**Hand-over note: arm on a floor track**

The customer sets up and runs handling cells in other firms' machine shops, with its own fitters, and moves each cell when the contract ends. It wants a six-axis industrial arm on a 10 m floor track, so that one arm serves machines on both sides and at both ends. It would take 40 a year.

What they need:

- 165 kg at the tool flange, gripper included. The flange face is ISO 9409-1-125-6-M10.
- Wrist centre at least 2.3 m from the swivel axis, at any height from 1.5 to 2.6 m above the floor.
- At least 7 m of usable travel, covered in 9 s, and a return to a taught point within 0.5 mm.
- A floor strip of 12 by 1.7 m, leaving aside the arm's own swing. The slab is reinforced, at least 250 mm thick, and up to 20 mm out of level.
- No more than 5 t installed, and no piece longer than 6 m, because of the doors.
- The arm goes on and off as one load under 1.5 t. Their truck has tines of 150 by 60 mm that spread to 1.3 m.
- Their control cabinet is given: seven 400 V servo outputs, four of 18 A (45 A for seconds) and three of 9 A (23 A). Its cables end at the middle of the track.
- Air at 6 bar and eight 24 V lines for the gripper, brought as far as the elbow.
- No joint may drop in a power cut. The arm must keep its position, also while a backup battery is changed.
- Running into a track end at full speed must do no damage.
- Grinding dust settles everywhere near the floor.

Price matters, but this is a middle-priced machine, not a cheap one.

We have machining, welding, sheet, plastics and assembly shops, and the usual foundries, forges, heat treaters, gear cutters and catalogue suppliers.

## Design

**What 165 kg asks of the arm**

The load weighs 1.62 kN. I set the shoulder 285 mm ahead of the swivel axis, with a 1,150 mm lower arm, a 250 mm elbow offset and 1,225 mm to the wrist centre. With the lower arm leaning its full 76° forward, that reaches 285 + 1,116 + 1,250 = 2,651 mm.

The ends of the height band are tighter. With the lower arm at its 76° limit and the wrist 1.5 m up, the reach is 285 + 1,116 + √(1,250² − 533²) = 2,530 mm. At 2.6 m it is also about 2,530 mm. A riser on the carriage puts the shoulder 1,755 mm above the floor, nearer the middle of the band.

The flange lies 225 mm beyond the wrist, so the load alone puts 1.62 × 2.59 = 4.2 kN m on the shoulder. With the arm's own weight I estimate 9 kN m.

**Moving two tonnes along 8 m**

Arm, carriage and load come to about 2.0 t by estimate. A ball screw loses at this length: a 45 mm core over 8.2 m whirls near 130 rpm, which is 0.09 m/s at a 40 mm lead. I take a helical rack and pinion.

The 20-tooth pinion has a pitch radius of 42.4 mm. At 1 m/s it turns at 225 rpm, so behind a 10:1 planetary gearbox the motor runs at 2,250 of its 3,000 rpm. It pushes 28.4 × 10 × 0.97 / 0.0424 = 6.5 kN continuously. The gearbox's 370 N m caps the peak at 8.7 kN. A ramp of 1 m/s² needs only 2 kN, so the amplifier is set to 4 kN, which spares the end stops. The gearbox stands on a slotted plate, and jack screws push the pinion into mesh.

**A frame that fits the door**

One 10 m weldment would not pass the door, so two 5 m frames are bolted and dowelled end to end. Each has two 150 × 100 × 8 beams on posts, mostly 850 mm apart. I estimate 7 kN on a guide block with the arm stretched sideways. Between posts the beam then sags 7,000 × 850³ / (48 × 210,000 × 5.9 × 10⁶) = 0.07 mm. At twice the spacing it would be nearly 0.6 mm, and would change with the load.

Six size 45 blocks run on two rails 960 mm apart. Rails and racks are pushed against rows of dowel pins, which saves milling a 5 m shoulder. Screw feet level the frame, and slotted anchor plates follow over 30 mm.

**Running into the end**

At 1 m/s the carriage holds 1.0 kJ. If the drive kept pushing with its full 8.7 kN through 0.1 m, that would add 0.9 kJ. Two polyurethane buffers at each end would take 2.1 kJ, but at 62 kN. Less the drive's push, that stops 2.0 t at 27 m/s². With the arm stretched sideways the load alone would then put 165 × 27 × 2.88 = 12.8 kN m on the swivel, whose peak is 7.75.

So each end has one hydraulic buffer with a stroke of 300 mm. With the drive still pushing at 4 kN it takes 1.0 + 4 × 0.3 = 2.2 kJ. A steady 7.3 kN would do that, and I order it for 10 kN at most. If the drive has let go, 10 kN stop 2.0 t at 5 m/s². About the swivel the load counts 165 × 2.88 = 475 kg m. The arm's own 4.8 kN m at the shoulder make 490, and its 0.45 t, 285 mm further out, another 130. The swivel gets 5 × 1,095 = 5.5 kN m.

The buffers' tails stand out 285 mm past the frame, which saves travel. An overtravel switch trips 165 mm before each buffer and drops the brake. Long cams on the carriage reach the switches in time.

**Swivel, shoulder and elbow on 18 A**

Larger motors are ruled out by the cabinet. S, L and U therefore get the same type of 28.4 N m servo, each with a cycloidal reducer whose own bearings carry the joint.

- **Shoulder (L):** 28.4 × 192 × 0.8 = 4.4 kN m, about half of what is needed. A counterweight would add to the mass on the carriage, so a 25 kN gas spring helps. At 76° its lever is 236 mm, which gives 5.9 kN m. By estimate the motor is left with a little over 4 kN m at worst.
- **Elbow (U):** the same ratio, against 1.62 × 1.47 = 2.4 kN m from the load, plus the forearm.
- **Swivel (S):** 180:1 in all. The reducer limits it to 3.1 kN m continuous and 7.75 peak. It carries no weight, only inertia.

To serve both sides and both ends S turns ±180°. A fixed stop would cost part of that turn, so the stop is a lever that swings 16.5° to either side. In an overrun it bends and is renewed.

**Three motors behind the elbow**

Two 9.8 kg motors at the wrist would add 2 × 9.8 × 9.81 × 1.225 = 236 N m at the elbow. All three wrist motors sit behind the elbow's gearbox instead. A hollow gear, a tube and a shaft inside the tube carry the drives forward, and mitre gears turn the last two into the wrist. The price is more gears, and axes that the controller must uncouple.

R gives 11.5 × 61 × 74/45 × 0.8 = 920 N m. B is set to the same, and T to 490. Leaving out the wrist's own weight, these torques alone would let the load's centre lie 0.57 m from the roll and bend axes and 0.30 m off the flange's axis.

**Processes for 40 a year**

Sand castings suit the hollow arm links: patterns pay at 40 a year, and dies would not. Base, turret, lower arm and wrist base are ductile iron for stiffness. Elbow casing, forearm and wrist housing are A356, to keep weight off the elbow. The castings need draft, 3 mm of stock and openings for their cores.

The track's frame is S235, with S355 tubes under the end stops: sawn tube, laser-cut plate and bent sheet, welded. Its seats are milled after welding and stress relief, on a hired gantry mill. Gears are 16MnCr5, hobbed or milled and case-hardened; a gear shop finishes their flanks. Motors, reducers, rails, blocks, gas spring, energy chain and buffers are bought.

**Cables past four joints**

A junction box sits near the middle of the frame. An energy chain of 340 mm bend radius lies in a trough beside the track and feeds a connector panel on the arm's base. Inside the base the harness lies in three quarters of a turn, rises through the hollow swivel, and follows the lower arm in a conduit to the elbow. Air and eight cores end there in a service box.

Every motor has a spring-applied brake. A small board joins the backup battery to the six arm encoders, and its second socket takes the new battery before the old one leaves.

**Order of assembly and service**

Frames are joined and levelled, then rails, racks, carriage, stops, drive and riser go on. The arm is built and wired on the bench, and lifted onto the riser by four bolt-on brackets. Rail covers, chain and track cables follow. Grease nipples for the blocks lie beside the rail covers, so these stay on.

**Check against the brief**

- Load of 165 kg: to be tested. The shoulder is close to its continuous rating with the load at the flange, and less than 0.25 m of overhang uses up the margin. The customer must say how far out the load's centre lies; if it is further, the gas spring must be stronger. At full reach the controller must limit S to 1.9 and U to 3 rad/s².
- Flange face: met, six M10 on 125 mm, an 80 mm centring bore and a 10 mm dowel hole.
- Reach: met, 2.53 m at both ends of the band.
- Both sides and both ends: met, ±180°.
- Travel: met, 7.45 m between overtravel trips.
- 7 m in 9 s: met, 8 s with a 1 m/s² ramp.
- Return within 0.5 mm: to be tested.
- Floor strip: met, 11.0 by 1.48 m, with the chain at its far end and the buffers' tails.
- Floor 20 mm out of level: met, 30 mm. The pull on the M16 anchors in the slab is still to be worked out.
- 5 t: a little less by estimate, to be weighed.
- 6 m pieces: met, 5 m. Only the energy chain and its cables are longer, and they roll up.
- Arm as one load: about 1.1 t, to be weighed. The pockets are 200 by 100 mm inside, 1,030 mm between centres, and take the tines.
- Cabinet outputs: met in number, four large motors and three small. Their rated and peak currents must still be compared with 18 and 45 A, and with 9 and 23 A.
- Air and signals to the elbow: met, a hose and eight cores as far as the service box on the elbow casing.
- Power cut: brakes on all axes, holding to be tested. Battery change: met for the arm's six axes. It is open for the track, whose encoder isn't on their board: it needs a backup of its own, or must be homed at its switch after each cut.
- End impact: not shown yet. The sum above, with the arm stretched sideways, takes 5.5 of the swivel's 7.75 kN m, but as the arm springs, a sudden force can count up to double, 11 kN m. Nor does the sum cover a brake that drops late, while the buffer is at its 10 kN: the brake stops the carriage from 1 m/s within 146 mm, so it alone slows it at 3.4 m/s² or more, and (5 + 3.4) × 1,095 make 9.2 kN m, which is too much. Normally the overtravel switch has dropped it 165 mm earlier. Before release the springing must be worked out, and longer, softer buffers must bring both cases under 7.75, with the drive held to 3 kN. The travel can spare 0.22 m for more stroke at each end. With the same margin as now, the buffers then peak at 6.7 kN, and both cases come to about 7.4 kN m. If springing takes the late brake's case higher, the track must run slower while the arm is stretched sideways. Then both are to be tested, and so is the impact with the arm folded.
- Dust: the rails are covered, but the rack lies open and relies on its felt greaser, and grease holds dust. It needs a cover or wipers, which aren't in the model yet. To be tested with them.
- Price: not costed.

Two more weak spots stay open. The conduit's loop at the elbow bends more tightly than I would like, so it is a wearing part. Its radius must be compared with the least that its cables allow, and the loop made longer if it falls short. The lower arm's heavy window rims, and its still thicker bosses for the elbow's stop and the gas spring, need chills, and the first casting must be sectioned at each.

design.py (build123d, millimetres) builds the pieces and their assembly, and ends with product, the parts list, where each made piece names the folder of its shop programs. Part 1 of 6:

FILE: design.py
"""Six-axis 165 kg arm on a 10 m seventh-axis floor track, folded for shipping."""
import math
from collections import namedtuple
from functools import cache

from build123d import *


# ---------------------------------------------------------------- standards
PITCH = {3: 0.5, 4: 0.7, 5: 0.8, 6: 1, 8: 1.25, 10: 1.5, 12: 1.75, 16: 2, 20: 2.5, 24: 3}
CLEARANCE = {3: 3.4, 4: 4.5, 5: 5.5, 6: 6.6, 8: 9, 10: 11, 12: 13.5, 16: 17.5, 20: 22}
COUNTERBORE = {5: 9.5, 6: 11, 8: 15, 10: 18, 12: 20, 16: 26}
CAP_HEAD = {3: (5.5, 2.5), 4: (7, 3), 5: (8.5, 4), 6: (10, 5), 8: (13, 6), 10: (16, 8), 12: (18, 10), 16: (24, 14), 20: (30, 17)}  # across, key
HEX_HEAD = {6: (10, 4, 5.2), 10: (16, 6.4, 8.4), 12: (18, 7.5, 10.8), 16: (24, 10, 14.8), 20: (30, 12.5, 18)}  # flats, bolt head, nut
BUTTON_HEAD = {6: (10.5, 3.3, 4)}  # across, high, key
Key = namedtuple("Key", "width proud seat length", defaults=(0, 0))  # DIN 6885; the hollow shafts 30 and 50 take the low form
KEY = {15: Key(5, 2, 3, 20), 20: Key(6, 2.5, 3.5, 18), 22: Key(6, 2.5), 30: Key(8, 2, 3, 28), 35: Key(10, 3), 40: Key(12, 3), 50: Key(14, 2, 4, 36)}
KEY_PLAY, KEY_GRIP = 0.3, 0.03
FIT = 0.04  # comes off each pilot and sliding shaft
WIDE = 0.02  # the middle of H7, on the large bores that centre reducers and motors
PRESS = 0.005  # a side, on bearing seats; hubs that are pressed on have twice that
SLIDE = 0.02  # the middle of G6, on bores that an outer ring slides into
LEAD_IN = 1
DOWEL, BEND_DOWEL, LARGE_DOWEL, REAMING = (6, 20), (10, 24), (16, 32), 0.2
DOWEL_PLAY = 2  # the second dowel of a pair stands in a slot that is this much longer than wide
GAUGE = (6, 8)  # reamed holes on both sides of a joint; at its zero a two-pin gauge goes in
# The quench takes up to half of a spur pair's backlash; a gear shop then hones the spurs' flanks and laps the mitres in pairs, for which there is no step
BACKLASH, MITRE_BACKLASH, TRACK_BACKLASH = 0.04, 0.04, 0.06  # off each tooth: in modules on the arm, in mm on the track; shims close the mitres up
PORT, PORT_PITCH, PORT_THREAD = 10, 1, 12  # grease ports, for nipples DIN 71412 and plugs DIN 906
STOCK = 3  # on the machined faces of castings
DRAFT = 1.5

# ---------------------------------------------------------------- frame
SECTION, WIDTH = 5000, 1100
LENGTH = 2 * SECTION
POST_X = [40] + [710 + 850 * k for k in range(6)]
BAY_X = [(a + b) / 2 for a, b in zip(POST_X, POST_X[1:])]
Tube = namedtuple("Tube", "w h wall r")
BEAM, LEG, CROSS, TRAY_ARM, TROUGH_ARM = Tube(150, 100, 8, 12), Tube(100, 80, 6, 9), Tube(80, 80, 6, 9), Tube(60, 60, 6, 9), Tube(40, 40, 5, 7)
END_CROSS, CRUSH_TUBE = Tube(80, 80, 10, 15), (25, 4)  # they bear the end stops
STRINGER_Z, FRAME_TOP = 170, 735
LEG_Y, BEAM_Y = (WIDTH - LEG.w) / 2, (WIDTH - BEAM.w) / 2
POST_LENGTH = FRAME_TOP - BEAM.h - STRINGER_Z - LEG.h
CAP_T, CAP_INSET = 3, 3
FOOT_PLATE, FOOT_PLATE_OUT = (80, 160, 20), 20
FOOT_D, FOOT_HEIGHT = 80, 200
ANCHOR_W, ANCHOR_H, ANCHOR_FOOT, ANCHOR_T, ANCHOR_R, ANCHOR_SLOTS, ANCHOR_HOLE = 140, 240, 110, 8, 10, 90, 65
ANCHOR_ANGLE_H, ANCHOR_LAP = 130, 40
ANCHOR_PAD = (136, 56, 16)
SPLICE, SPLICE_BOLTS = (90, 140, 16), 70
SEAT_W, SEAT_T, RAIL_Y = 110, 24.5, 480
SEAT_STOCK, SEAT_GRINDING = 5.5, 0.5  # on the 30 and 35 flat bars of the seats as they are welded on, and as the gantry mill leaves them
DATUM_PIN, DATUM_SINK, DATUM_PITCH = (10, 24), 17, 500
RAIL_W, RAIL_H, RAIL_PITCH, RAIL_HOLES, RAIL_SINK = 45, 38, 105, 47, 17  # size 45 profile rail
LONG_RAIL, SHORT_RAIL = 38, 18  # pitches; the rails bridge the splice, and their joints are staggered
BLOCK, BLOCK_HOLES, BLOCK_PORT, BLOCK_LEDGE = (139, 86, 70), 60, -60, 5
RAIL_Z = FRAME_TOP + SEAT_T
RACK_SEAT_W, RACK_SEAT_T, RACK_SEAT_Y = 100, 29.5, -374
RACK_LENGTH, RACK_SIDE, RACK_SCREWS, RACK_HOLE_Y = 1000, 39, 125, -22
MODULE, PINION_TEETH, FELT_TEETH, RACK_TEETH = 4, 20, 18, 75
RACK_START, RACK_COUNT, SHORT_RACK = 250, 9, 640  # one rack bridges the splice
HELIX = math.degrees(math.acos(math.pi * MODULE * RACK_TEETH / RACK_LENGTH))
PINION_R, FELT_R = (RACK_LENGTH / RACK_TEETH * teeth / (2 * math.pi) for teeth in (PINION_TEETH, FELT_TEETH))
RACK_Z = FRAME_TOP + RACK_SEAT_T
COVER_LENGTH, COVER_W, COVER_H, COVER_T, COVER_PITCH, COVER_SCREWS = SECTION / 2, 178, 142, 3, 245, 11
COVER_STEP, COVER_STRIP = 18, 28  # the skirt stands out over the strip that takes the screws
STOP_FOOT, STOP_FACE, STOP_RIB, STOP_BOLTS, STOP_RIBS = (80, 300, 20), (190, 92, 20), (54, 86, 16), 65, 130
BUFFER_D, BUFFER_LENGTH, BUFFER_TAIL, BUFFER_THREAD, BUFFER_Z = 80, 340, 360, (64, 2), 799  # length before the stop's face, and tail behind it
STOP_X = 75
SWITCH, SWITCH_HOLES, SWITCH_PLATE, SWITCH_PLATE_Y, SWITCH_PLATE_SCREWS = (40, 40, 69), 26, (390, 120, 6), 310, 80
LIMIT_X, HOME_X = 175, 360  # the cam meets the home switch 350 before the buffers and the limit 165 before them; a stop from 1 m/s takes 146
TROUGH, TROUGH_T, CHAIN_Y, TROUGH_Z, TROUGH_START = (1298, 172, 60), 2, 690, 230, 5300  # it runs on past the frame, as far as the chain's bend goes
TROUGH_ARM_LENGTH, TROUGH_ARM_X, TROUGH_HOLES = 250, (-360, 100), 80
ROLLER, ROLLER_AT, ROLLER_X = (80, 176), (60, 125), (4100, 5700)  # they catch the chain's upper run as it sags
CHAIN_W, CHAIN_H, CHAIN_LINKS, LYING_LINKS, CHAIN_FIXED_X, CHAIN_BEND_X, CHAIN_R = 160, 64, 69, 17, 5400, 7000, 340
BOX, BOX_X, BOX_HOLES, BOX_PLATE_T = (300, 160, 180), 4540, (340, 140), 8
CLIP_Y = 350
FRAME_EARTH_AT, BASE_EARTH_AT, EARTH_LUG = (100, 150), (-512, 98, 166), 1.5

# ---------------------------------------------------------------- carriage; x is measured from the S axis
ROBOT_X = 2360
CARRIAGE_X, CARRIAGE_W, CARRIAGE_T = (-830, 560), 1050, 34.5
CARRIAGE_Z = RAIL_Z + BLOCK[2] - BLOCK_LEDGE
DECK_Z = CARRIAGE_Z + CARRIAGE_T
TRAVEL = [STOP_X + BUFFER_LENGTH - ROBOT_X - CARRIAGE_X[0], LENGTH - STOP_X - BUFFER_LENGTH - ROBOT_X - CARRIAGE_X[1]]
BLOCK_X = (-750, -130, 480)
GALLERY, GALLERY_Z, NIPPLE_Y = (16, 1.5, 14), 19, 358  # thread, pitch and depth; grease ways to the blocks from beside the covers
STRIKER, STRIKER_SCREWS = (40, 200, 70), 50
CAM, CAM_SCREWS, CAM_AHEAD = (675, 45, 10), 160, 405  # it reaches out past the carriage, beside the end stop
DRIVE_X, DRIVE_Y = -670, -275
RACK_Y = DRIVE_Y - PINION_R
DRIVE_PLATE, DRIVE_SCREWS, DRIVE_SLOT, DRIVE_OPENING = (250, 180, 11.5), (210, 120), 8, 140
JACK, JACK_SCREWS, JACK_BOLTS, JACK_GAP = (150, 30, 20), 50, 110, 20
GEARBOX_SIDE, GEARBOX_PILOT, GEARBOX_PCD, GEARBOX_BODY, GEARBOX_LENGTH, GEARBOX_SHAFT = 142, 130, 165, 125, 225, 112
PINION_WIDTH, PINION_LENGTH = 46, 83
FELT_X, FELT_SCREWS, FELT_OPENING = 400, 118, 104
RISER_FOOT, RISER_BOLTS, RISER_BOX, RISER_WALL, RISER_HEIGHT = (620, 620, 22), 560, 500, 16, 197
RISER_TOP, RISER_TOP_X, RISER_OPENING = (830, 780, 27), 30, 200
RISER_ACCESS = 40  # holes under the base, for a socket on the riser's bolts
BASE_Z = DECK_Z + RISER_FOOT[2] + RISER_HEIGHT + RISER_TOP[2]
TRAY_X, TRAY_Y, TRAY_H, TRAY_T, TRAY_Z = (750, 1510), (-370, 590), 72, 4, 962
TRAY_ARM_Y = 205
CLEAT, CLEAT_SPAN, CLEAT_Y = (200, 20, 20), (700, 770), 175  # one along each side of the tray
TOW, TOW_X, TOW_Z, TRAY_SCREW_X = Tube(180, 50, 6, 9), (-160, 1050), TRAY_Z - TRAY_T, (850, 1410)
OUTRIGGER_X, OUTRIGGER_LENGTH = (200, 930), 530  # they carry the tow arm
CHAIN_MOVING_X, CHAIN_SCREWS = 1040, 128
CHAIN_CABLES = {"Arm power": (-40, 30), "Air": (-14, 10), "Arm signal": (1, 16), "Track power": (25, 18), "Track encoder": (44, 9)}  # place in the chain, diameter
DIVIDERS, DIVIDER_T = (-22, 12.5, 37), 2  # each 400 V cable has a lane of its own in the chain
TWIN_X, TWIN_RISER_AT, TWIN_Y, TWIN_Z, TWIN_SCREWS = (600, -120), (-340, 340), 33, 13, 56  # clamps of the track motor's cables

# ---------------------------------------------------------------- arm; in each link's frame x points forward and y to the near side
SHOULDER_X, SHOULDER_Z, LOWER_ARM, ELBOW_OFFSET, FOREARM, FLANGE_X = 285, 650, 1150, 250, 1225, 225
POSE = {"S": 0, "L": -58, "U": -82.5, "R": 0, "B": 114.5, "T": 0}
RANGE = {"S": (-180, 180), "L": (-60, 76), "U": (-86, 90), "R": (-360, 360), "B": (-130, 130), "T": (-360, 360)}  # U: against the lower arm


def spaced(count, first=None):
    """Angles of an even circle of holes; unless told, they straddle the x axis."""
    return tuple((180 / count if first is None else first) + 360 * k / count for k in range(count))


def grouped(middles, step):
    """Angles of holes in groups of three."""
    return tuple(middle + k * step for middle in middles for k in (-1, 0, 1))


Bolts = namedtuple("Bolts", "size pcd angles")
# Cycloidal reducers: z runs from the carrier's face into the unit
Reducer = namedtuple("Reducer", "outer pilot hub bore length flange case_bolts hub_bolts")
KIDNEYS, KIDNEY_STEP, KIDNEY_W, KIDNEY_DEPTH = (60, 180, 300), 18, 30, 55
S_RV = Reducer(440, 380, 340, 138, 125, (42, 97), Bolts(12, 412, spaced(24)), Bolts(16, 290, spaced(12)))
L_RV = Reducer(370, 310, 280, 58, 140, (25, 62), Bolts(12, 340, spaced(24)), Bolts(16, 230, grouped((0, 90, 180, 270), 17)))
U_RV = Reducer(325, 272, 245, 58, 137, (22, 55), Bolts(12, 300, spaced(16)), Bolts(16, 205, grouped(KIDNEYS, KIDNEY_STEP)))
R_RV = Reducer(250, 205, 180, 70, 75, (25, 60), Bolts(10, 230, spaced(16)), Bolts(12, 140, spaced(12)))
B_RV = Reducer(189, 160, 135, 30, 74, (30, 52), Bolts(8, 175, spaced(12)), Bolts(12, 100, (55, 90, 125, 160, 200, 235, 270, 305)))
T_RV = Reducer(166, 134, 120, 32, 62, (14, 36), Bolts(8, 150, spaced(8)), Bolts(8, 100, spaced(12)))
CASE_SETBACK = 6
CARRIER_SINK = 4  # into its pilot, whose rim is faced to clear the turning case
B_DOWEL_AT, T_DOWEL_AT = Pos(-52, 0, 0), Pos(-50, 0, 0)  # on the carriers' faces
RATIO = {"track": 10, "S": 45, "L": 192, "U": 192, "R": 61, "B": 81, "T": 61}  # of the bought reducers
# O-rings round each case's pilot, at a height on the unit, and in each carrier's face
Ring = namedtuple("Ring", "bore cord z", defaults=(0,))
GROOVE = (1.35, 0.78)  # width and depth, in cords
CASE_RINGS = {"S": Ring(375, 3, 103), "L": Ring(305, 3, 68), "U": Ring(267, 3, 61), "R": Ring(200, 3, 66), "B": Ring(157, 2, 25), "T": Ring(131, 2, 41)}
FACE_RINGS = {"S": Ring(160, 2), "L": Ring(135, 2), "U": Ring(176, 2), "R": Ring(162, 2), "B": Ring(79, 2), "T": Ring(60, 2)}
COVER_RING, LARGE_RING, SMALL_RING = Ring(186, 2, 38), Ring(111, 2, 3.3), Ring(107, 2, 3.3)
# Servo motors: z runs from the flange along the shaft
Motor = namedtuple("Motor", "side flange body stator brake encoder pilot shaft shoulder tip screw bolts")
LARGE = Motor(180, 18, 168, 175, (136, 45), (104, 45), 114.3, 35, 10, 55, 8, Bolts(12, 200, spaced(4)))
SMALL = Motor(130, 14, 120, 140, (100, 45), (84, 40), 110, 22, 24, 57, 6, Bolts(8, 145, spaced(4)))
TRACK = LARGE._replace(brake=(108, 100), encoder=(108, 65))
SPOT = {"foot": 42, "nipple": 24, "switch": 60, "stop": 72, "pivot": 200, "L motor": 270, "U motor": 250, "S reducer": S_RV.pilot + 8, "L reducer": L_RV.pilot + 8, "U reducer": U_RV.outer + 3, "U rim": U_RV.pilot + 8, "R reducer": R_RV.outer + 8, "pressure ring": 162}  # faced on the castings
SOCKET = 22  # how far a motor's sockets stand out

BASE_SIDE, BASE_PLATE, BASE_BOLTS = 640, 40, [(x * a, y * b) for x, y in ((280, 220), (220, 280)) for a in (1, -1) for b in (1, -1)]
BASE_DRUM = [(272, -STOCK), (267, 172), (240, 208)]
BASE_HOLLOW = [(256, -40), (250, 150), (232, 165)]
BASE_BOX_X, BASE_BOX_W, BASE_BOX_TOP, BASE_WALL = (-557, -225), 320, 230, 14
BASE_ROOF = 34  # it carries the swivel's stop
BASE_WINDOW, BASE_WINDOW_Z, PANEL, PANEL_SCREWS = (230, 140), 115, (284, 190, 5), (260, 166)
Socket = namedtuple("Socket", "at cutout screws")
POWER_SOCKET, SIGNAL_SOCKET = Socket((-49, -30), (112, 36), (130, 32)), Socket((74, -30), (62, 36), (83, 32))  # heavy-duty sizes 24B and 10B
POWER_MODULES = {"large motors": (22, 40, 6), "wrist motors": (-15, 16, 4), "brakes": (-37, 10, 2.5)}  # place along the power socket, amps and largest wire of its contacts
AIR_AT, AIR_THREAD, AIR_REACH = (-3, 12), 16, (-16, 22)  # bulkhead union for the tool's air
BOARD, BOARD_HOLES, BOARD_AT, STANDOFF = (80, 44, 1.6), (70, 34), (-60, 38), 8
BATTERY, BATTERY_AT, BATTERY_SCREWS = (60, 36, 20), (55, 38), 74
S_DECK_Z, S_FACE_Z, S_SEAL = 168, 203, (80, 100, 10)
ZERO_SWITCH_AT, GLAND_AT = (-300, 137), (-465, 126)
BASE_RIB, BASE_RIB_T, BASE_DOWELS = [(250, 30), (400, 30), (250, 165)], 24, [(0, 298), (0, -298)]
FLOOR_D, FLOOR_T, FLOOR_Z, FLOOR_BOLTS = 556, 2, 7, Bolts(6, 536, spaced(6))
DRAIN, DRAIN_SINK, DRAIN_R, DRAIN_Z, DRAIN_ANGLE = (20, 1.5, 46), (22, 30), (60, 266), 186, 30  # thread, pitch and depth; from under the swivel reducer to the drum's front
LEVER, LEVER_AT, LEVER_SWING, LEVER_SCREW = (274, 56, 40), (-500, 0, 241), 16.5, (16, 50, 12, 18)
LEVER_BLOCK, LEVER_PLAY = ((-38, 72), (102, 108)), 0.1  # from the pivot, and half width; the lever's heel and flank bear in its pocket

TURRET_Z = S_FACE_Z + S_RV.flange[1]
TURRET_R, TURRET_PARTING, TURRET_DECK, S_MOTOR_X, S_MOTOR_Z = 245, 372, 394, -150, 400
GEAR_ROOM_D, GEAR_ROOM_Z, S_MODULE, S_TEETH, S_GEAR_Z = 372, 368, 2.5, (24, 96), 344
TIE_POST, TIE_POST_W, TURRET_CLAMP_Z, BASE_CLAMP_X = (40, 50, 5), 90, 32, -330
TUBE_BOLTS = Bolts(5, 98, (18, -18, 120, 240))
UPRIGHT_R, UPRIGHT_X, UPRIGHT_Y, L_FACE_Y, L_MOTOR_Y = 190, (30, 482), (-160, -89), -99, -149
PIVOT, PIVOT_R, ARM_PIN, PIN_Y, BALANCER_Y = (350, 394), 66, (-65, 655), 110, 165
PIN_BOLTS, PIN_PILOT, EYE_W = Bolts(10, 74, spaced(6)), (40, 16), 50
PIN_PAD = [(0, 0), (60, 0), (60, -20), (46, -28, 10), (0, -28)]  # inside the lower arm, behind the threads of the balancer's pin
BRACKET_X, LUG_W, LUG_Y, LUG_Z, LUG_BOLTS = (200, -185), 46, 312, 342, (250, 290)
LUG_FACE, LUG_TOP = 96, 376
RIB_X, RIB_T, PIVOT_CORE = (115, 466), 28, (92, 30)
RIB_SWEEP = 100  # the radius that leads the upright's front rib into the balancer's boss
WEB_T, SHELF_T, SHELF_Z = 16, 12, 374
POCKET, POCKET_LENGTH, POCKET_Y = Tube(220, 120, 10, 16), 60, 515  # a tine passes fore and aft through the two pockets of each side
L_STOP_R, L_STOP_LEAN, STOP_EAR = 228, -13, [(-75, 160, 0), (-42, 272), (42, 272), (75, 160, 0)]
STOP_BOSS, STOP_SOCKET = 84, (50, 31)
S_STOP_R, S_STOP_BOSS, S_STOP_SOCKET = 262, 100, (50, 51)  # they bear the 130 kN that bend the stop lever
GUARD_X, GUARD_Y, GUARD_H, GUARD_FOOT, GUARD_T, GUARD_HOLE = (-60, 180), 108, (270, 120), 40, 5, (20, 105)

HUB_R, HEAD_R, ARM_PARTING, HUB_FACE_Y, HUB_SCREW_Y, HEAD_FACE_Y = 193, 136, 30, 96, 64, 115
HUB_SEAT_Y, U_FACE_Y = L_FACE_Y + L_RV.flange[1], -40
# height, half width, far face, near face, edge radius
ARM_ROWS = [(60, 176, -32, 92, 26), (250, 156, -32, 94, 30), (500, 138, -34, 97, 32), (750, 126, -35, 100, 32), (950, 117, -36, 102, 30), (1110, 114, -36, 104, 28)]
ARM_WALL, ARM_HOLLOW = 13, (130, 1052)
ARM_WINDOWS, ARM_WINDOW_D, ARM_WINDOW_Y, ARM_COVER_D, ARM_COVER_BOLTS = (350, 830), 100, -40, 146, Bolts(6, 126, spaced(4))
ARM_PAD, RAIL_POST, RAIL_POST_SCREWS = (40, 765), (50, 80, 110), 44
ARM_PANEL, ARM_PANEL_AT, ARM_RECESS, ARM_RECESS_AT = (140, 320, 14), (5, 93, 870), (80, 120, 10), (45, 93, 340)
HUB_LUGS, HUB_LUG, HUB_LUG_R, HUB_LUG_Y = (63, -105), (60, 56), 250, -86  # angles: from the arm's length toward the front

U_SEAT_Y, U_MOTOR_Y, CASING_PARTING, BARREL_R, BARREL_END_Y = U_FACE_Y - U_RV.flange[1], -212, -172, 168, -300
U_ROOM = U_RV.length - U_RV.flange[1] + 5
GEARBOX_X, GEARBOX_Y, GEARBOX_Z = (65, 174), (-148, 150), (155, 430)
# On the far side a ribbed haunch and a cheek lead the forearm's moments from the gearbox into the barrel
HAUNCH_FOOT, HAUNCH_RIB, HAUNCH_FLOOR = (-282, 170), 26, [(-134, 80), (-134, 165, 40), (GEARBOX_Y[0], 205, 40)]
GUSSET, GUSSET_X = [(-110, 76), (-44, 136), (-44, 150), (-110, 150)], (132, 168)
CASING_CHEEK, CASING_CHEEK_Y, NECK_Z = [(-150, 40), (75, 40), (75, 370), (-90, 190, 200), (-208, 82)], (-196, -168), 166
CHEEK_HOLES = [(-50, 195), (30, 195), (-150, 116), (-110, 150), (-10, 245), (30, 285)]  # M8: two for the service box, the rest for the user's valves
SERVICE_BOX, SERVICE_SCREWS = (60, 44, 60), 80
CASING_BACK, BACK_CUTTER = [(-166, 220, 0), (-166, -81), (-88, -81, 0), (-88, -140, 0), (170, -140, 0), (170, 220, 0)], 50  # faced for the motor plate, from the R axis
U_STOP_R, U_LUGS, U_LUG, U_LUG_Y = 205, (13, 163), (120, 50), -56  # lugs: from the forearm's way upward
GEAR_CAVITY, GEAR_FLOOR_X = [(-124, -52, 30), (0, -85, 80), (126, -62, 30), (126, 158), (-124, 158)], 146  # from the R axis
MOTOR_FACE_X, R_FACE_X = 45, 170
PRESSURE_RING = (120, 160, 5)  # spreads the load of the roll reducer's screws over the aluminium
ROLL_SINK = (16, 7)  # in the mouths of those screws' holes, for the heads that hold the casting down
WRIST_MOTORS = {"R": (56, 105), "B": (-78, 0), "T": (72, -30)}  # from the R axis
SPUR, SPUR_W, R_TEETH, BT_TEETH, WRIST_TEETH, IDLER_TEETH = 2, 14, (45, 74), (34, 44), 31, 27
MOTOR_PLATE = [(-148, -80), (-82, -80), (-34, -100), (146, -100), (146, 176), (-148, 176)]
MOTOR_PLATE_SCREWS = [(135, -62), (130, 160), (-112, -69), (-42, -86), (40, -88), (-130, 160), (136, 60), (-136, 80), (-40, 167)]
MOTOR_PLATE_DOWELS, FLOAT = ((136, 125), (-136, 125)), 1.5  # the T shaft's rear bearing floats as the forearm warms

FOREARM_X = (R_FACE_X + R_RV.flange[1], FOREARM - 250)
FOREARM_FLANGE, FOREARM_BACK, WRIST_BACK = 28, (210, 260), (132, 180)
FOREARM_OUT = [(128, 224), (128, 260), (104, 265), (93, 330), (90, 490), (77, 505), (75, 830), (86, 845), (88, 981)]
FOREARM_IN = [(96, 184), (96, 250), (80, 330), (76, 470), (64, 505), (63, 900), (52, 935), (52, 1020)]
FOREARM_BOSS, FOREARM_BOSS_AT = [(0, -18), (25, -18), (20, -1, 3), (0, 0)], (780, 84, 0)
WRIST_BOLTS, WRIST_PILOT, WRIST_SPIGOT, WRIST_PLAY = Bolts(10, 152, spaced(8, 0)), 112, 6, 0.08
WRIST_NECK = [(60, -262), (60, -258), (88, -252), (88, -228), (65, -223), (58, -205), (45, -172), (45, -30)]
WRIST_FLANGE_X, NOSE_R, NOSE_X, NOSE_Y, WRIST_BORE = (-250, -230), 68, 48, (-70, 62), 70
NOSE_BOLTS, SLEEVE_BOLTS, SLEEVE_PILOT = Bolts(5, 82, (30, 150, 210, 330)), Bolts(6, 68, spaced(4)), 52
WRIST_CORE, NOSE_BORES, HOUSING_BORES = (26, 31, 30), (45, 55), (27, 52, 72)  # radii as cored, and depths as bored
BEARING_RELIEF = (57, 2)  # under the 6908, so that only its outer ring meets the casting
B_PINION_BEARINGS, B_PINION_SOCKET = (42, 244), (265, 300)  # from the mitres' apex; the front bearing floats, and the rear one locates
Retainer = namedtuple("Retainer", "inside outside thick bolts")
NECK_RETAINER, GEAR_RETAINER = Retainer(57, 94, 3, Bolts(5, 78, spaced(4))), Retainer(49, 122, 3, Bolts(4, 108, spaced(6)))
Circlip = namedtuple("Circlip", "root outside thick groove")
CIRCLIP, SNAP_RING = Circlip(37.5, 46.3, 1.75, 1.85), Circlip(38.5, 43.1, 1.5, 1.6)  # DIN 471 and type WR, both for a shaft of 40
ROLL_NUT, ROLL_RELIEF, ROLL_SLEEVE = (50, 1.5, 70, 14), (47.6, 4), (4, 73)  # thread, pitch, across and thick; it clamps the R gear in the reducer's input sleeve
BRIDGE_SEAT_Y, CROSS_BEARINGS, SHIM = -82, (37, 113), (20, 25, 0.5)  # bearings: from the mitres' apex
MITRE, B_MITRE, T_MITRE = 2.5, (26, 11), (18, 9)  # module; teeth and face width
CROSS_X = SPUR * (WRIST_TEETH + IDLER_TEETH)
B_RING_R, B_RING_Y, CHEEK_Y, CHEEK_X, CHEEK_W = 118, (66, NOSE_Y[1] + B_RV.flange[0]), (-125, -74), (-72, 168), 140
T_FACE_X, T_BARREL_R = 209, 86
T_SEAT_X = T_FACE_X - T_RV.flange[1]
B_COVER_BOLTS, B_COVER_GRIP, B_COVER_PORT = Bolts(6, 208, spaced(6)), 25, (40, -30)
GEAR_COVER_T, GEAR_COVER_DEPTH, GEAR_COVER_GRIP, GEAR_COVER_BEVEL = 40, 31, 28, 7
GEAR_COVER = (CHEEK_X[1] - CHEEK_X[0] - 4, CHEEK_W - 2, 34, Pos(sum(CHEEK_X) / 2, 0, 0))
GEAR_POCKET_W, CHEEK_BORE, SLEEVE_ROOM, T_BEVEL_ROOM, IDLER_SEAT, PINION_WINDOW, T_GEAR_ROOM = 76, 102, 86, 56, 14, 100, 33
GEAR_COVER_SCREWS = [(x, y * side) for x, y in ((-48, 42), (58, 52), (144, 42)) for side in (1, -1)]
GEAR_COVER_DOWELS, GEAR_COVER_PORTS = ((38, -56), (130, 55)), ((24, 26), (92, -26))
TOOL_BOLTS = Bolts(10, 125, spaced(6))  # ISO 9409-1-125-6-M10
BEARINGS = {"6004": (20, 42, 12), "6202": (15, 35, 11), "6805": (25, 37, 7), "6808": (40, 52, 7), "6908": (40, 62, 12), "6909": (45, 68, 12), "6817": (85, 110, 13)}
T_SHAFT_X, B_TUBE_X = (58, FOREARM + 50), (87, FOREARM - B_PINION_SOCKET[0] - 2)
T_TUBE, T_JOURNAL, T_SPIGOT, B_TUBE, DRAW = (18, 3), 15, (11.9, 25), (30, 5), 0.5  # DRAW: a shaft ends so far short of its hub
TAPER, T_SHAFT_KEYS, B_TUBE_KEYS = (0.4, 1.5), 13, 17  # from each end
R_GEAR_X, R_GEAR_KEY, CROSS_SHAFT_KEY, B_INPUT_KEY, B_SHAFT_SLOT = 113, 85, 135, -20, 34
B_HUB_R, B_SET_SCREW, DOG = 21.5, 19, (4, 3)  # the set screw's dog point stands in a hole of the drive tube
B_BEARING_Z, R_STEM = R_GEAR_X - B_TUBE_X[0], [R_FACE_X + z - R_GEAR_X for z in ROLL_SLEEVE]

HOSE_D, BUNDLE_D, CLAMP_SCREWS, CLAMP_HEIGHT = 48, 38, 68, 30
HARNESS_RAIL_X, HARNESS_RAIL_T, HOSE_CLAMP_Z = -12, 10, (270, 540)
ELBOW_STAY_SCREWS, ELBOW_CLAMP, STAY_W, STAY_T, STAY_X = ((100, 240), (100, 290)), (-30, 206, 240), 90, 6, (120, 70, -75)
STAY_Z = sum(z for x, z in ELBOW_STAY_SCREWS) / 2
STAY_TAIL, TAIL_TIE = (-329, 115, 40), (-310, 126, 228)  # the tail's end and width, and where the harness is tied to it

# Outlines of turned pieces: radius, height
PINION = [(20, 0), (PINION_R + MODULE, 0), (PINION_R + MODULE, PINION_WIDTH), (32, PINION_WIDTH), (32, PINION_LENGTH), (20, PINION_LENGTH)]
S_PINION = [(17.5, 0), (25, 0), (25, 26), (32.5, 26), (32.5, 46), (17.5, 46)]
WRIST_PINION = [(11, 0), (36, 0), (36, SPUR_W), (18, SPUR_W), (18, 33.5), (11, 33.5)]
R_PINION = [(11, 0), (20, 0), (20, 44), (47, 44), (47, 58), (15, 58), (15, 33.5), (11, 33.5)]  # its end washer lies in the counterbore, at the shaft's end
R_GEAR = [(26 - PRESS, 0), (76, 0), (76, SPUR_W), (30, SPUR_W), (30, R_STEM[0]), (25 - FIT / 4, R_STEM[0]), (25 - FIT / 4, R_STEM[1] + 16), (18, R_STEM[1] + 16), (18, 13), (24, 13), (24, 7), (26 - PRESS, 7)]
B_GEAR = [(15, 0), (46, 0), (46, SPUR_W), (B_HUB_R, SPUR_W), (B_HUB_R, B_BEARING_Z), (20 + PRESS, B_BEARING_Z), (20 + PRESS, 37), (15, 37)]
T_GEAR = [(7.5 - 2 * PRESS, 0), (12.5 + PRESS, 0), (12.5 + PRESS, 7), (14.3, 7), (14.3, 10), (46, 10), (46, 24), (7.5 - 2 * PRESS, 24)]
WRIST_GEAR = [(10 - PRESS, 0), (12.5, 0), (12.5, 1.5), (17, 1.5), (17, 4), (33, 4), (33, 18), (17, 18), (17, 21), (10 - PRESS, 21)]
IDLER = [(17.5 - PRESS, 0), (29, 0), (29, SPUR_W), (15, SPUR_W), (15, 11), (17.5 - PRESS, 11)]
IDLER_PIN = [(0, 0), (7.5 + PRESS, 0), (7.5 + PRESS, 11), (10, 11), (10, 16), (18, 16), (18, 27), (7 - FIT / 2, 27), (7 - FIT / 2, 30), (0, 30)]
B_PINION_STEM = [(25, 36), (25, B_PINION_BEARINGS[0]), (22.5 + PRESS, B_PINION_BEARINGS[0]), (22.5 + PRESS, 55), (22, 57), (22, B_PINION_BEARINGS[1]), (20 + PRESS, B_PINION_BEARINGS[1]),
                 (20 + PRESS, 262), (19.75, 263), (19.75, B_PINION_SOCKET[1]), (15, B_PINION_SOCKET[1]), (15, B_PINION_SOCKET[0]), (11, B_PINION_SOCKET[0]), (11, 247), (10, 247)]
STEADY_BUSH = [(9.05, B_PINION_STEM[-1][1]), (11.02, B_PINION_STEM[-1][1]), (11.02, B_PINION_SOCKET[0]), (9.05, B_PINION_SOCKET[0])]
B_WHEEL_HUB = [(18, 36), (18, 54), (10, 54)]
T_BEVEL_HUB = [(14.3, 26), (14.3, 36), (12.5 + PRESS, 36), (12.5 + PRESS, 50), (7.5 - 2 * PRESS, 50)]
CROSS_STEM = [(12.5, 26), (12.5, CROSS_BEARINGS[0] - SHIM[2]), (10 + PRESS, CROSS_BEARINGS[0] - SHIM[2]), (10 + PRESS, 145.5), (0, 145.5)]
SPACER = [(10.1, 0), (12.5, 0), (12.5, 64), (10.1, 64)]
NOSE_SLEEVE = [(16.5, -15), (23, -15), (23, -12), (35 - FIT / 2, -12), (35 - FIT / 2, 0), (47, 0), (47, 3.5), (18.5 + SLIDE / 2, 3.5), (18.5 + SLIDE / 2, -12), (16.5, -12)]
NOSE_CAP = [(16.5, 2), (18.5 - FIT / 2, 2), (18.5 - FIT / 2, 3.5), (47, 3.5), (47, 7), (24, 7), (24, 15), (0, 15), (0, 11), (16.5, 11)]
B_COVER = [(B_RV.outer / 2 + FIT, 0), (114, 0), (114, 33), (107, 40), (89, 42), (87, 66), (80, 73), (0, 73), (0, 65), (76, 65), (82, 48), (82, 34), (B_RV.outer / 2 + FIT, 32)]
TOOL_FLANGE = [(60, -4), (80 - FIT / 2, -4), (80 - FIT / 2, 16), (40, 16), (40, 8), (0, 8), (0, 0), (60, 0)]
CABLE_TUBE = [(35, -240), (40 - FIT / 2, -240), (40 - FIT / 2, 0), (56, 0), (56, 8), (38, 8), (35, 5)]
RACEWAY = 19.997  # 40 h5, for the needles of the balancer's eyes
BALANCER_PIN = [(0, -14), (20 - FIT / 2, -14), (20 - FIT / 2, 0), (50, 0), (50, 29.8), (RACEWAY, 29.8), (RACEWAY, 80.2), (0, 80.2)]
STOP_PIN = [(0, -30), (24.9, -30), (24.9, 0), (34, 0), (34, 10), (22 - FIT, 10), (22 - FIT, 58), (0, 58)]
SWIVEL_PIN = [(r, 1 - S_STOP_SOCKET[1] if z < 0 else z) for r, z in STOP_PIN]
STOP_PAD, STOP_SCREW_Z = [(22, 10), (30, 10), (30, 58), (22, 58)], 46
BALANCER_CAP, EYE_SCREWS = [(0, 0), (45, 0), (45, 8), (39, 14), (0, 14)], Bolts(5, 104, spaced(8))
CAP_BOLTS, CAP_THREAD_Z = Bolts(6, 20, spaced(3, 0)), 27  # the screws pass through the hard journal to threads in the soft flange
END_WASHERS = {"Pinion washer": (60, 16, 5), "S washer": (46, 8, 3), "Gear washer": (28, 6, 2), "Bevel washer": (22, 6, 2)}  # across, screw, thick


# ================================================================ features
ON = (Align.CENTER, Align.CENTER, Align.MIN)
UNDER = (Align.CENTER, Align.CENTER, Align.MAX)
WAYS = {"+X": (1, 0, 0), "-X": (-1, 0, 0), "+Y": (0, 1, 0), "-Y": (0, -1, 0), "+Z": (0, 0, 1), "-Z": (0, 0, -1)}
HERE, FLIP = Location(), Rot(180, 0, 0)


def facing(way, x=0, y=0, z=0):
    """A place on a face: its z points out of the face."""
    return Plane((x, y, z), x_dir=(0, 1, 0) if "X" in way else (1, 0, 0), z_dir=WAYS[way]).location


def up(z):
    return Pos(0, 0, z)


def circle_of(bolts, place=HERE):
    return [place * Rot(0, 0, angle) * Pos(bolts.pcd / 2, 0, 0) for angle in bolts.angles]


def grid(place, dx, dy=0, nx=2, ny=None):
    """Places in a row or rectangle about a middle."""
    nx, ny = nx if dx else 1, ny or (2 if dy else 1)
    return [place * Pos((i - (nx - 1) / 2) * dx, (j - (ny - 1) / 2) * dy, 0) for i in range(nx) for j in range(ny)]


def boss(places, d, height):
    with Locations(places):
        Cylinder(d / 2, height, align=ON)


def bore(places, d, depth):
    with Locations(places):
        Cylinder(d / 2, depth, align=UNDER, mode=Mode.SUBTRACT)


def spot_face(places, d, height=20):
    with Locations(places):
        Cylinder(d / 2, height, align=ON, mode=Mode.SUBTRACT)


def ring_face(place, inside, outside):
    turned([(inside / 2, 0), (outside / 2, 0), (outside / 2, 8), (inside / 2, 8)], place, mode=Mode.SUBTRACT)


def face_off(place, length, width, height=20):
    with Locations(place):
        Box(length, width, height, align=ON, mode=Mode.SUBTRACT)


def seat(place, d, depth):
    """A bore that fits, with its lead-in."""
    bore(place, d, depth)
    with Locations(place):
        Cone(d / 2, d / 2 + LEAD_IN, LEAD_IN, align=UNDER, mode=Mode.SUBTRACT)


def tapped(places, size, depth):
    """Blind tapped holes, drilled two pitches deeper than the thread."""
    bore(places, size, depth)
    bore(places, size - PITCH[size], depth + 2 * PITCH[size])


def bearing_seat(place, name):
    """N7 for an outer ring."""
    _, outside, width = BEARINGS[name]
    seat(place, outside - 4 * PRESS, width)


def sliding_seat(place, name, room=0):
    _, outside, width = BEARINGS[name]
    seat(place, outside + SLIDE, width + room)


def shaft_groove(d, start, width):
    """Round a shaft, down to a diameter."""
    turned([(d / 2, start), (d / 2 + 2, start), (d / 2 + 2, start + width), (d / 2, start + width)], mode=Mode.SUBTRACT)


def dowel_holes(places, dowel=DOWEL):
    d, length = dowel
    bore(places, d, length / 2 + 1)
    bore(places, d - REAMING, length / 2 + 3)


def dowel_slot(first, second, d=DOWEL[0]):
    """The slot for the second dowel of a pair, in that dowel's frame; it points at the first."""
    toward = (second.inverse() * first).position
    with BuildSketch(mode=Mode.PRIVATE) as slot:
        SlotOverall(d + DOWEL_PLAY, d, rotation=math.degrees(math.atan2(toward.Y, toward.X)))
    return slot.sketch


def hole_and_slot(first, second, dowel=DOWEL):
    """One dowel places a piece, and the other only clocks it."""
    d, length = dowel
    dowel_holes(first, dowel)
    extrude(second * dowel_slot(first, second, d), -(length / 2 + 1), mode=Mode.SUBTRACT)


def gauge_holes(*places):
    """They start over a face that may be left as cast."""
    bore([place * up(STOCK) for place in places], GAUGE[0], STOCK + GAUGE[1])


def stop_socket(place, socket=STOP_SOCKET):
    """The stop pin's spigot takes the blow; its screw only keeps it in."""
    spot_face(place, SPOT["stop"])
    seat(place, *socket)
    tapped(place * up(-socket[1]), 8, 21)


def grease_ports(places, wall):
    """Tapped holes through a wall, started over a face that may be left as cast."""
    for place in places:
        bore(place * up(STOCK), PORT, STOCK + PORT_THREAD)
        bore(place, PORT - PORT_PITCH, wall)


def drilled(places, d, depth):
    """Holes that end in the drill's point."""
    for place in places:
        turned([(0, 0), (d / 2, 0), (d / 2, -depth), (0, -depth - 0.3 * d)], place, mode=Mode.SUBTRACT)


def gallery(places, plug, length):
    """A long drilled way, tapped at its mouth for a plug."""
    size, pitch, depth = plug
    bore(places, size, depth)
    drilled(places, size - pitch, length)


def ring_groove(ring):
    """It squeezes its O-ring by 14 to 25 %, and is about three quarters filled."""
    r, wide, deep = ring.bore / 2, GROOVE[0] * ring.cord, GROOVE[1] * ring.cord
    if ring.z:
        turned([(r, ring.z - wide / 2), (r + ring.cord, ring.z - wide / 2), (r + ring.cord, ring.z + wide / 2), (r, ring.z + wide / 2)], mode=Mode.SUBTRACT)
    else:
        turned([(r + ring.cord - wide, 0), (r + ring.cord, 0), (r + ring.cord, deep), (r + ring.cord - wide, deep)], mode=Mode.SUBTRACT)


def screw_holes(places, size, depth, sink=0):
    bore(places, CLEARANCE[size], depth)
    if sink:
        bore(places, COUNTERBORE[size], sink)


def keyway(d, start, end):
    """Through a hub, toward +x."""
    with Locations(up(start)):
        Box(d / 2 + KEY[d].proud + KEY_PLAY, KEY[d].width, end - start, align=(Align.MIN, Align.CENTER, Align.MIN), mode=Mode.SUBTRACT)


def key_on(d, start, end):
    """The key that a bought shaft comes with."""
    with Locations((d / 2 - 2, 0, start)):
        Box(2 + KEY[d].proud, KEY[d].width - FIT, end - start, align=(Align.MIN, Align.CENTER, Align.MIN))


def key_at(d, z):
    """The floor of a key's seat in a shaft."""
    return facing("+X", d / 2 - KEY[d].seat, 0, z)


def key_seat(d, z):
    with BuildSketch(Plane(key_at(d, z)), mode=Mode.PRIVATE) as slot:
        SlotOverall(KEY[d].length, KEY[d].width - KEY_GRIP, rotation=90)  # P9: the key is tapped in
    extrude(slot.sketch, KEY[d].seat, mode=Mode.SUBTRACT)


def anticlockwise(points):
    area = sum(a[0] * b[1] - a[1] * b[0] for a, b in zip(points, [*points[1:], points[0]]))
    return list(points if area > 0 else points[::-1])


def outline(points, radius=0, place=HERE):
    """A polygon with its corners rounded; a point's third number is its own radius."""
    with BuildSketch(Plane(place), mode=Mode.PRIVATE) as shape:
        Polygon(*anticlockwise([p[:2] for p in points]), align=None)
        for x, y, *own in points:
            if r := own[0] if own else radius:
                fillet(shape.vertices().sort_by_distance((x, y, 0))[0], r)
    return shape.sketch


def oblong(length, width, radius=0, place=HERE):
    return outline([(length * a, width * b) for a, b in ((-0.5, -0.5), (0.5, -0.5), (0.5, 0.5), (-0.5, 0.5))], radius, place)


def disc(d, place=HERE):
    with BuildSketch(Plane(place), mode=Mode.PRIVATE) as shape:
        Circle(d / 2)
    return shape.sketch


def edged(profile, size=0.5):
    """A turned outline with its square outer corners chamfered."""
    points, result = [Vector(*p) for p in anticlockwise(profile)], []
    for before, corner, after in zip(points[-1:] + points, points, points[1:] + points):
        into, out = (corner - before).normalized(), (after - corner).normalized()
        result += [corner - into * size, corner + out * size] if corner.X and into.cross(out).Z > 0.999 else [corner]
    return [(p.X, p.Y) for p in result]


def turned(profile, place=HERE, radius=0, mode=Mode.ADD):
    """Revolves an outline of (radius, height) about the z of a place."""
    points = [p if p[0] else (*p[:2], 0) for p in profile]
    revolve(outline(points, radius, place * Plane.XZ.location), Axis.Z.located(place), mode=mode)


def drafted(sketch, above, below, angle=DRAFT, mode=Mode.ADD):
    """Draws a sketch both ways from the parting."""
    with BuildPart(mode=Mode.PRIVATE) as block:
        for amount in filter(None, (above, -below)):
            extrude(sketch, amount, taper=angle)
    add(block.part, mode=mode)


def draft_ends(start, end):
    """Stock and draft on the end faces of a casting that lies along x in the parting."""
    drafted(oblong(end - start + 2 * STOCK + 4, 600, 0, Pos((start + end) / 2, 0, 0)), 140, 140, 1.2, Mode.INTERSECT)


def flank(module, teeth, backlash, pressure=20, count=5):
    """Radius and half angle of an involute tooth, from where the involute starts to over the tip."""
    pitch, angle = module * teeth / 2, math.radians(pressure)
    base, height = pitch * math.cos(angle), module * math.tan(math.radians(20)) / math.tan(angle)
    low, high = max(base, pitch - 1.25 * height), pitch + 1.05 * height
    involute = lambda a: math.tan(a) - a
    radii = [low + (high - low) * (k / (count - 1)) ** 1.5 for k in range(count)]
    return [(r, (math.pi * module / 2 - backlash) / (2 * pitch) + involute(angle) - involute(math.acos(base / r))) for r in radii]


def spur_teeth(module, teeth, start, width, helix=0):
    """Cuts involute teeth into a blank; one tooth points along +x."""
    lean = math.cos(math.radians(helix))
    pitch = module * teeth / lean / 2
    side = flank(module / lean, teeth, TRACK_BACKLASH if helix else BACKLASH * module, math.degrees(math.atan(math.tan(math.radians(20)) / lean)))
    side = [(r, math.pi / teeth - half) for r, half in side]
    polar = lambda r, a: (r * math.cos(a), r * math.sin(a))
    root, (base, half) = pitch - 1.25 * module, side[0]
    foot = [(root + (base - root) * rise, half - (base - root) * inward / root) for rise, inward in ((0, 0.72), (0.3, 0.22), (1, 0))]
    with BuildSketch(Plane.XY.offset(start), mode=Mode.PRIVATE) as gap:
        with BuildLine():
            for hand in (1, -1):
                Spline(*[polar(r, hand * a) for r, a in side])
                Line(polar(side[-1][0], hand * side[-1][1]), (pitch + 2 * module, 0))
                if base > root + 0.01:
                    Spline(*[polar(r, hand * a) for r, a in foot])
            ThreePointArc(*[polar(root, hand * foot[0][1]) for hand in (1, 0, -1)])
        make_face()
    twist, face = math.degrees(width * math.tan(math.radians(helix)) / pitch), gap.sketch.face()
    sections = [up(width * k / 6) * Rot(0, 0, twist * k / 6) * face.outer_wire() for k in range(7)]
    cutter = Solid.make_loft(sections, ruled=True) if helix else Solid.extrude(face, (0, 0, width))
    with Locations([Rot(0, 0, angle) for angle in spaced(teeth)]):
        add(cutter, mode=Mode.SUBTRACT)

def mitre_blank(mitre, hub):
    """Outline of a mitre gear with its apex at the origin; hub runs from behind the teeth to the bore."""
    teeth, face = mitre
    pitch, slope = MITRE * teeth / 2, math.sqrt(0.5)
    inner = 1 - face * slope / pitch
    on_cone = lambda height, scale: ((pitch + height * slope) * scale, (pitch - height * slope) * scale)
    front, back = on_cone(-1.7 * MITRE, inner), hub[0][1]
    return [(hub[-1][0], front[1]), front, on_cone(MITRE, inner), on_cone(MITRE, 1), (2 * pitch - back, back), *hub]


def mitre_gap(teeth):
    """One flank of a gap on the back cone, at root, pitch line and over the tip: across, and height over the pitch cone."""
    module, virtual = MITRE, teeth * math.sqrt(2)
    side = [(r, math.pi / virtual - half) for r, half in flank(module, virtual, MITRE_BACKLASH * module, count=3)]
    points = [(r * math.sin(a), r * math.cos(a) - module * virtual / 2) for r, a in side]
    return [(points[0][0] - 0.1, -1.2 * module), *points[1:]]


def mitre_teeth(mitre):
    """Cuts straight teeth that run to the apex; one tooth points along +x."""
    teeth, pitch = mitre[0], MITRE * mitre[0] / 2
    sections = []
    for scale in (0.6, 1.02):
        side = [(across * scale, height * scale) for across, height in mitre_gap(teeth)]
        with BuildSketch(Plane((pitch * scale, 0, pitch * scale), x_dir=(0, -1, 0), z_dir=(1, 0, 1)), mode=Mode.PRIVATE) as gap:
            with BuildLine():
                for hand in (1, -1):
                    ThreePointArc(*[(hand * across, height) for across, height in side])
                    Line((hand * side[-1][0], side[-1][1]), (0, 2 * MITRE * scale))
                Line(side[0], (-side[0][0], side[0][1]))
            make_face()
        sections.append(gap.sketch.face().outer_wire())
    with Locations([Rot(0, 0, angle) for angle in spaced(teeth)]):
        add(Solid.make_loft(sections, ruled=True), mode=Mode.SUBTRACT)


def tube(section, length):
    """Hollow section along +x from the origin."""
    with BuildPart() as part:
        with BuildSketch(Plane.YZ):
            RectangleRounded(section.w, section.h, section.r)
            RectangleRounded(section.w - 2 * section.wall, section.h - 2 * section.wall, section.r - section.wall, mode=Mode.SUBTRACT)
        extrude(amount=length)
    return part.part


def plate(size, radius=0, place=HERE):
    extrude(oblong(*size[:2], radius, place), size[2])


def angle_section(foot, height, t, r):
    """Bent sheet in the yz plane: its heel at the origin, one leg along +y and one along +z."""
    return outline([(0, 0, r + t), (foot, 0), (foot, t), (t, t, r), (t, height), (0, height)], place=facing("+X"))


def channel_section(width, height, t):
    """Bent sheet in the yz plane: its back on z = 0, both legs along +z."""
    half = [(width / 2, 0, 2 * t), (width / 2, height), (width / 2 - t, height), (width / 2 - t, t, t)]
    return outline(half + [(-y, *rest) for y, *rest in half[::-1]], place=facing("+X"))


def turned_piece(profile):
    with BuildPart() as part:
        turned(edged(profile))
    return part.part


# ================================================================ track: frame
STRINGER_MID = STRINGER_Z + LEG.h / 2
RAIL_START = SECTION - RAIL_HOLES * RAIL_PITCH
RAIL_SCREWS = grid(Pos((RAIL_START + SECTION) / 2, 0, SEAT_T), RAIL_PITCH, nx=RAIL_HOLES)
SEAT_EDGES = {side: [place for x in (0.5, 1.5) for place in grid(facing(way, x * COVER_LENGTH, side * (WIDTH / 2 - RAIL_Y), SEAT_T / 2), COVER_PITCH, nx=COVER_SCREWS)] for way, side in (("-Y", -1), ("+Y", 1))}
COVER_HOLES = grid(facing("-Y", COVER_LENGTH / 2, 0, SEAT_T / 2 - COVER_H + 2), COVER_PITCH, nx=COVER_SCREWS)
RACK_BACK = RACK_Y + MODULE - RACK_SIDE - RACK_SEAT_Y
RACK_PINS = grid(Pos(SECTION / 2 + RACK_SCREWS, RACK_BACK - DATUM_PIN[0] / 2, RACK_SEAT_T), DATUM_PITCH, nx=SECTION // DATUM_PITCH)
RAIL_PINS = {side: grid(Pos(SECTION / 2, -side * (RAIL_W + DATUM_PIN[0]) / 2, SEAT_T), DATUM_PITCH, nx=SECTION // DATUM_PITCH) for side in (-1, 1)}
TROUGHS = [Pos(TROUGH_START + (k + 0.5) * (TROUGH[0] + 2), CHAIN_Y, TROUGH_Z) for k in range(4)]
PAD_SCREWS = grid(up(ANCHOR_PAD[2]), ANCHOR_SLOTS)
CROSS_VENT, CROSS_TOP = facing("-Z", WIDTH / 2 - LEG.w, 0, -CROSS.h / 2), Pos(WIDTH / 2 - BEAM.w, 0, CROSS.h / 2)
RACK_SEAT_SCREWS = grid(Pos(SECTION / 2, RACK_Y + RACK_HOLE_Y - RACK_SEAT_Y, RACK_SEAT_T), RACK_SCREWS, nx=SECTION // RACK_SCREWS)
SWITCH_SCREWS = [place for x in (LIMIT_X, HOME_X) for place in grid(Pos(x, 0, SWITCH_PLATE[2]), 0, SWITCH_HOLES)]
TROUGH_ARM_SCREWS = grid(Pos(CHAIN_Y - WIDTH / 2, 0, TROUGH_ARM.h / 2), TROUGH_HOLES)
BOX_SCREWS, FRAME_EARTH = grid(up(BOX_PLATE_T), *BOX_HOLES), Pos(*FRAME_EARTH_AT, BOX_PLATE_T)


def make_top_beam():
    return tube(BEAM, SECTION)


def make_stringer():
    """The holes under the posts clear the feet's studs and vent the posts."""
    with BuildPart() as part:
        add(tube(LEG, SECTION))
        bore([Pos(x, 0, LEG.h / 2) for x in POST_X], CLEARANCE[20], LEG.h)
    return part.part


def make_post():
    return tube(LEG, POST_LENGTH)


def make_lower_cross_tube():
    with BuildPart() as part:
        add(tube(CROSS, WIDTH - 2 * LEG.w))
        bore(CROSS_VENT, CLEARANCE[6], CROSS.wall)  # vent
    return part.part


def make_upper_cross_tube():
    with BuildPart() as part:
        add(tube(CROSS, WIDTH - 2 * BEAM.w))
        bore(CROSS_TOP * Pos(CLIP_Y, 0, 0), 6, CROSS.wall)  # for a cable clip
    return part.part


def make_end_cross_tube():
    with BuildPart() as part:
        add(tube(END_CROSS, WIDTH - 2 * BEAM.w))
        bore(grid(CROSS_TOP, STOP_BOLTS, nx=4), CRUSH_TUBE[0], END_CROSS.h)
        bore(grid(CROSS_TOP * Pos(SWITCH_PLATE_Y, 0, 0), SWITCH_PLATE_SCREWS), 8, END_CROSS.wall)
    return part.part


def make_crush_tube():
    """Welded through the end cross tube, so that the stop's bolts clamp solid steel."""
    d, wall = CRUSH_TUBE
    with BuildPart() as part:
        boss(HERE, d, END_CROSS.h)
        bore(FLIP, d - 2 * wall, END_CROSS.h)
    return part.part


def make_anchor_pad():
    with BuildPart() as part:
        plate(ANCHOR_PAD, 5)
        bore(PAD_SCREWS, 12, ANCHOR_PAD[2])
    return part.part


def tube_cap(section):
    with BuildPart() as part:
        plate((section.w - 2 * CAP_INSET, section.h - 2 * CAP_INSET, CAP_T), section.r - CAP_INSET)
    return part.part


def make_beam_cap():
    return tube_cap(BEAM)


def make_stringer_cap():
    return tube_cap(LEG)


def make_foot_plate():
    with BuildPart() as part:
        plate(FOOT_PLATE, 5, Pos(0, -FOOT_PLATE_OUT, 0))
        bore(up(FOOT_PLATE[2]), 20, FOOT_PLATE[2])
    return part.part


def make_splice_plate():
    with BuildPart() as part:
        plate(SPLICE, 10)
        screw_holes(grid(up(SPLICE[2]), 0, SPLICE_BOLTS), 16, SPLICE[2])
        bore(up(SPLICE[2]), LARGE_DOWEL[0], SPLICE[2])  # reamed through both frames while they stand in line
    return part.part


def make_anchor_bracket():
    with BuildPart() as part:
        extrude(angle_section(ANCHOR_FOOT - ANCHOR_T, ANCHOR_ANGLE_H, ANCHOR_T, ANCHOR_R), ANCHOR_W / 2, both=True)
        bore(Pos(0, ANCHOR_HOLE - ANCHOR_T, ANCHOR_T), 18, ANCHOR_T)
    return part.part


def make_anchor_plate():
    """It is lapped behind the bracket's upright leg; its y is the height over the floor."""
    low = ANCHOR_ANGLE_H - ANCHOR_LAP
    with BuildPart() as part:
        plate((ANCHOR_W, ANCHOR_H - low, ANCHOR_T), 3, Pos(0, (low + ANCHOR_H) / 2, 0))
        with BuildSketch():
            with Locations(grid(Pos(0, STRINGER_MID - 5), ANCHOR_SLOTS)):
                SlotOverall(44, 14, rotation=90)
        extrude(amount=ANCHOR_T, mode=Mode.SUBTRACT)
    return part.part


def rail_seat(side):
    """Once the frame is welded, straightened and stress relieved, its three seats are milled in one holding, ground, and drilled in line"""
    with BuildPart() as part:
        plate((SECTION, SEAT_W, SEAT_T), 0, Pos(SECTION / 2, side * ((WIDTH - SEAT_W) / 2 - RAIL_Y), 0))
        bore(RAIL_SCREWS, 12, SEAT_T)
        bore(RAIL_PINS[side], DATUM_PIN[0], DATUM_SINK)
        tapped(SEAT_EDGES[side], 6, 12)
    return part.part


def make_rail_seat():
    return rail_seat(-1)


def make_left_rail_seat():
    return rail_seat(1)


def make_rack_seat():
    with BuildPart() as part:
        plate((SECTION, RACK_SEAT_W, RACK_SEAT_T), 0, Pos(SECTION / 2, 0, 0))
        bore(RACK_PINS, DATUM_PIN[0], DATUM_SINK)
        bore(RACK_SEAT_SCREWS, 10, RACK_SEAT_T)
    return part.part


RACK_HOLES = grid(Pos(RACK_LENGTH / 2, RACK_HOLE_Y, RACK_SIDE), RACK_SCREWS, nx=RACK_LENGTH // RACK_SCREWS)
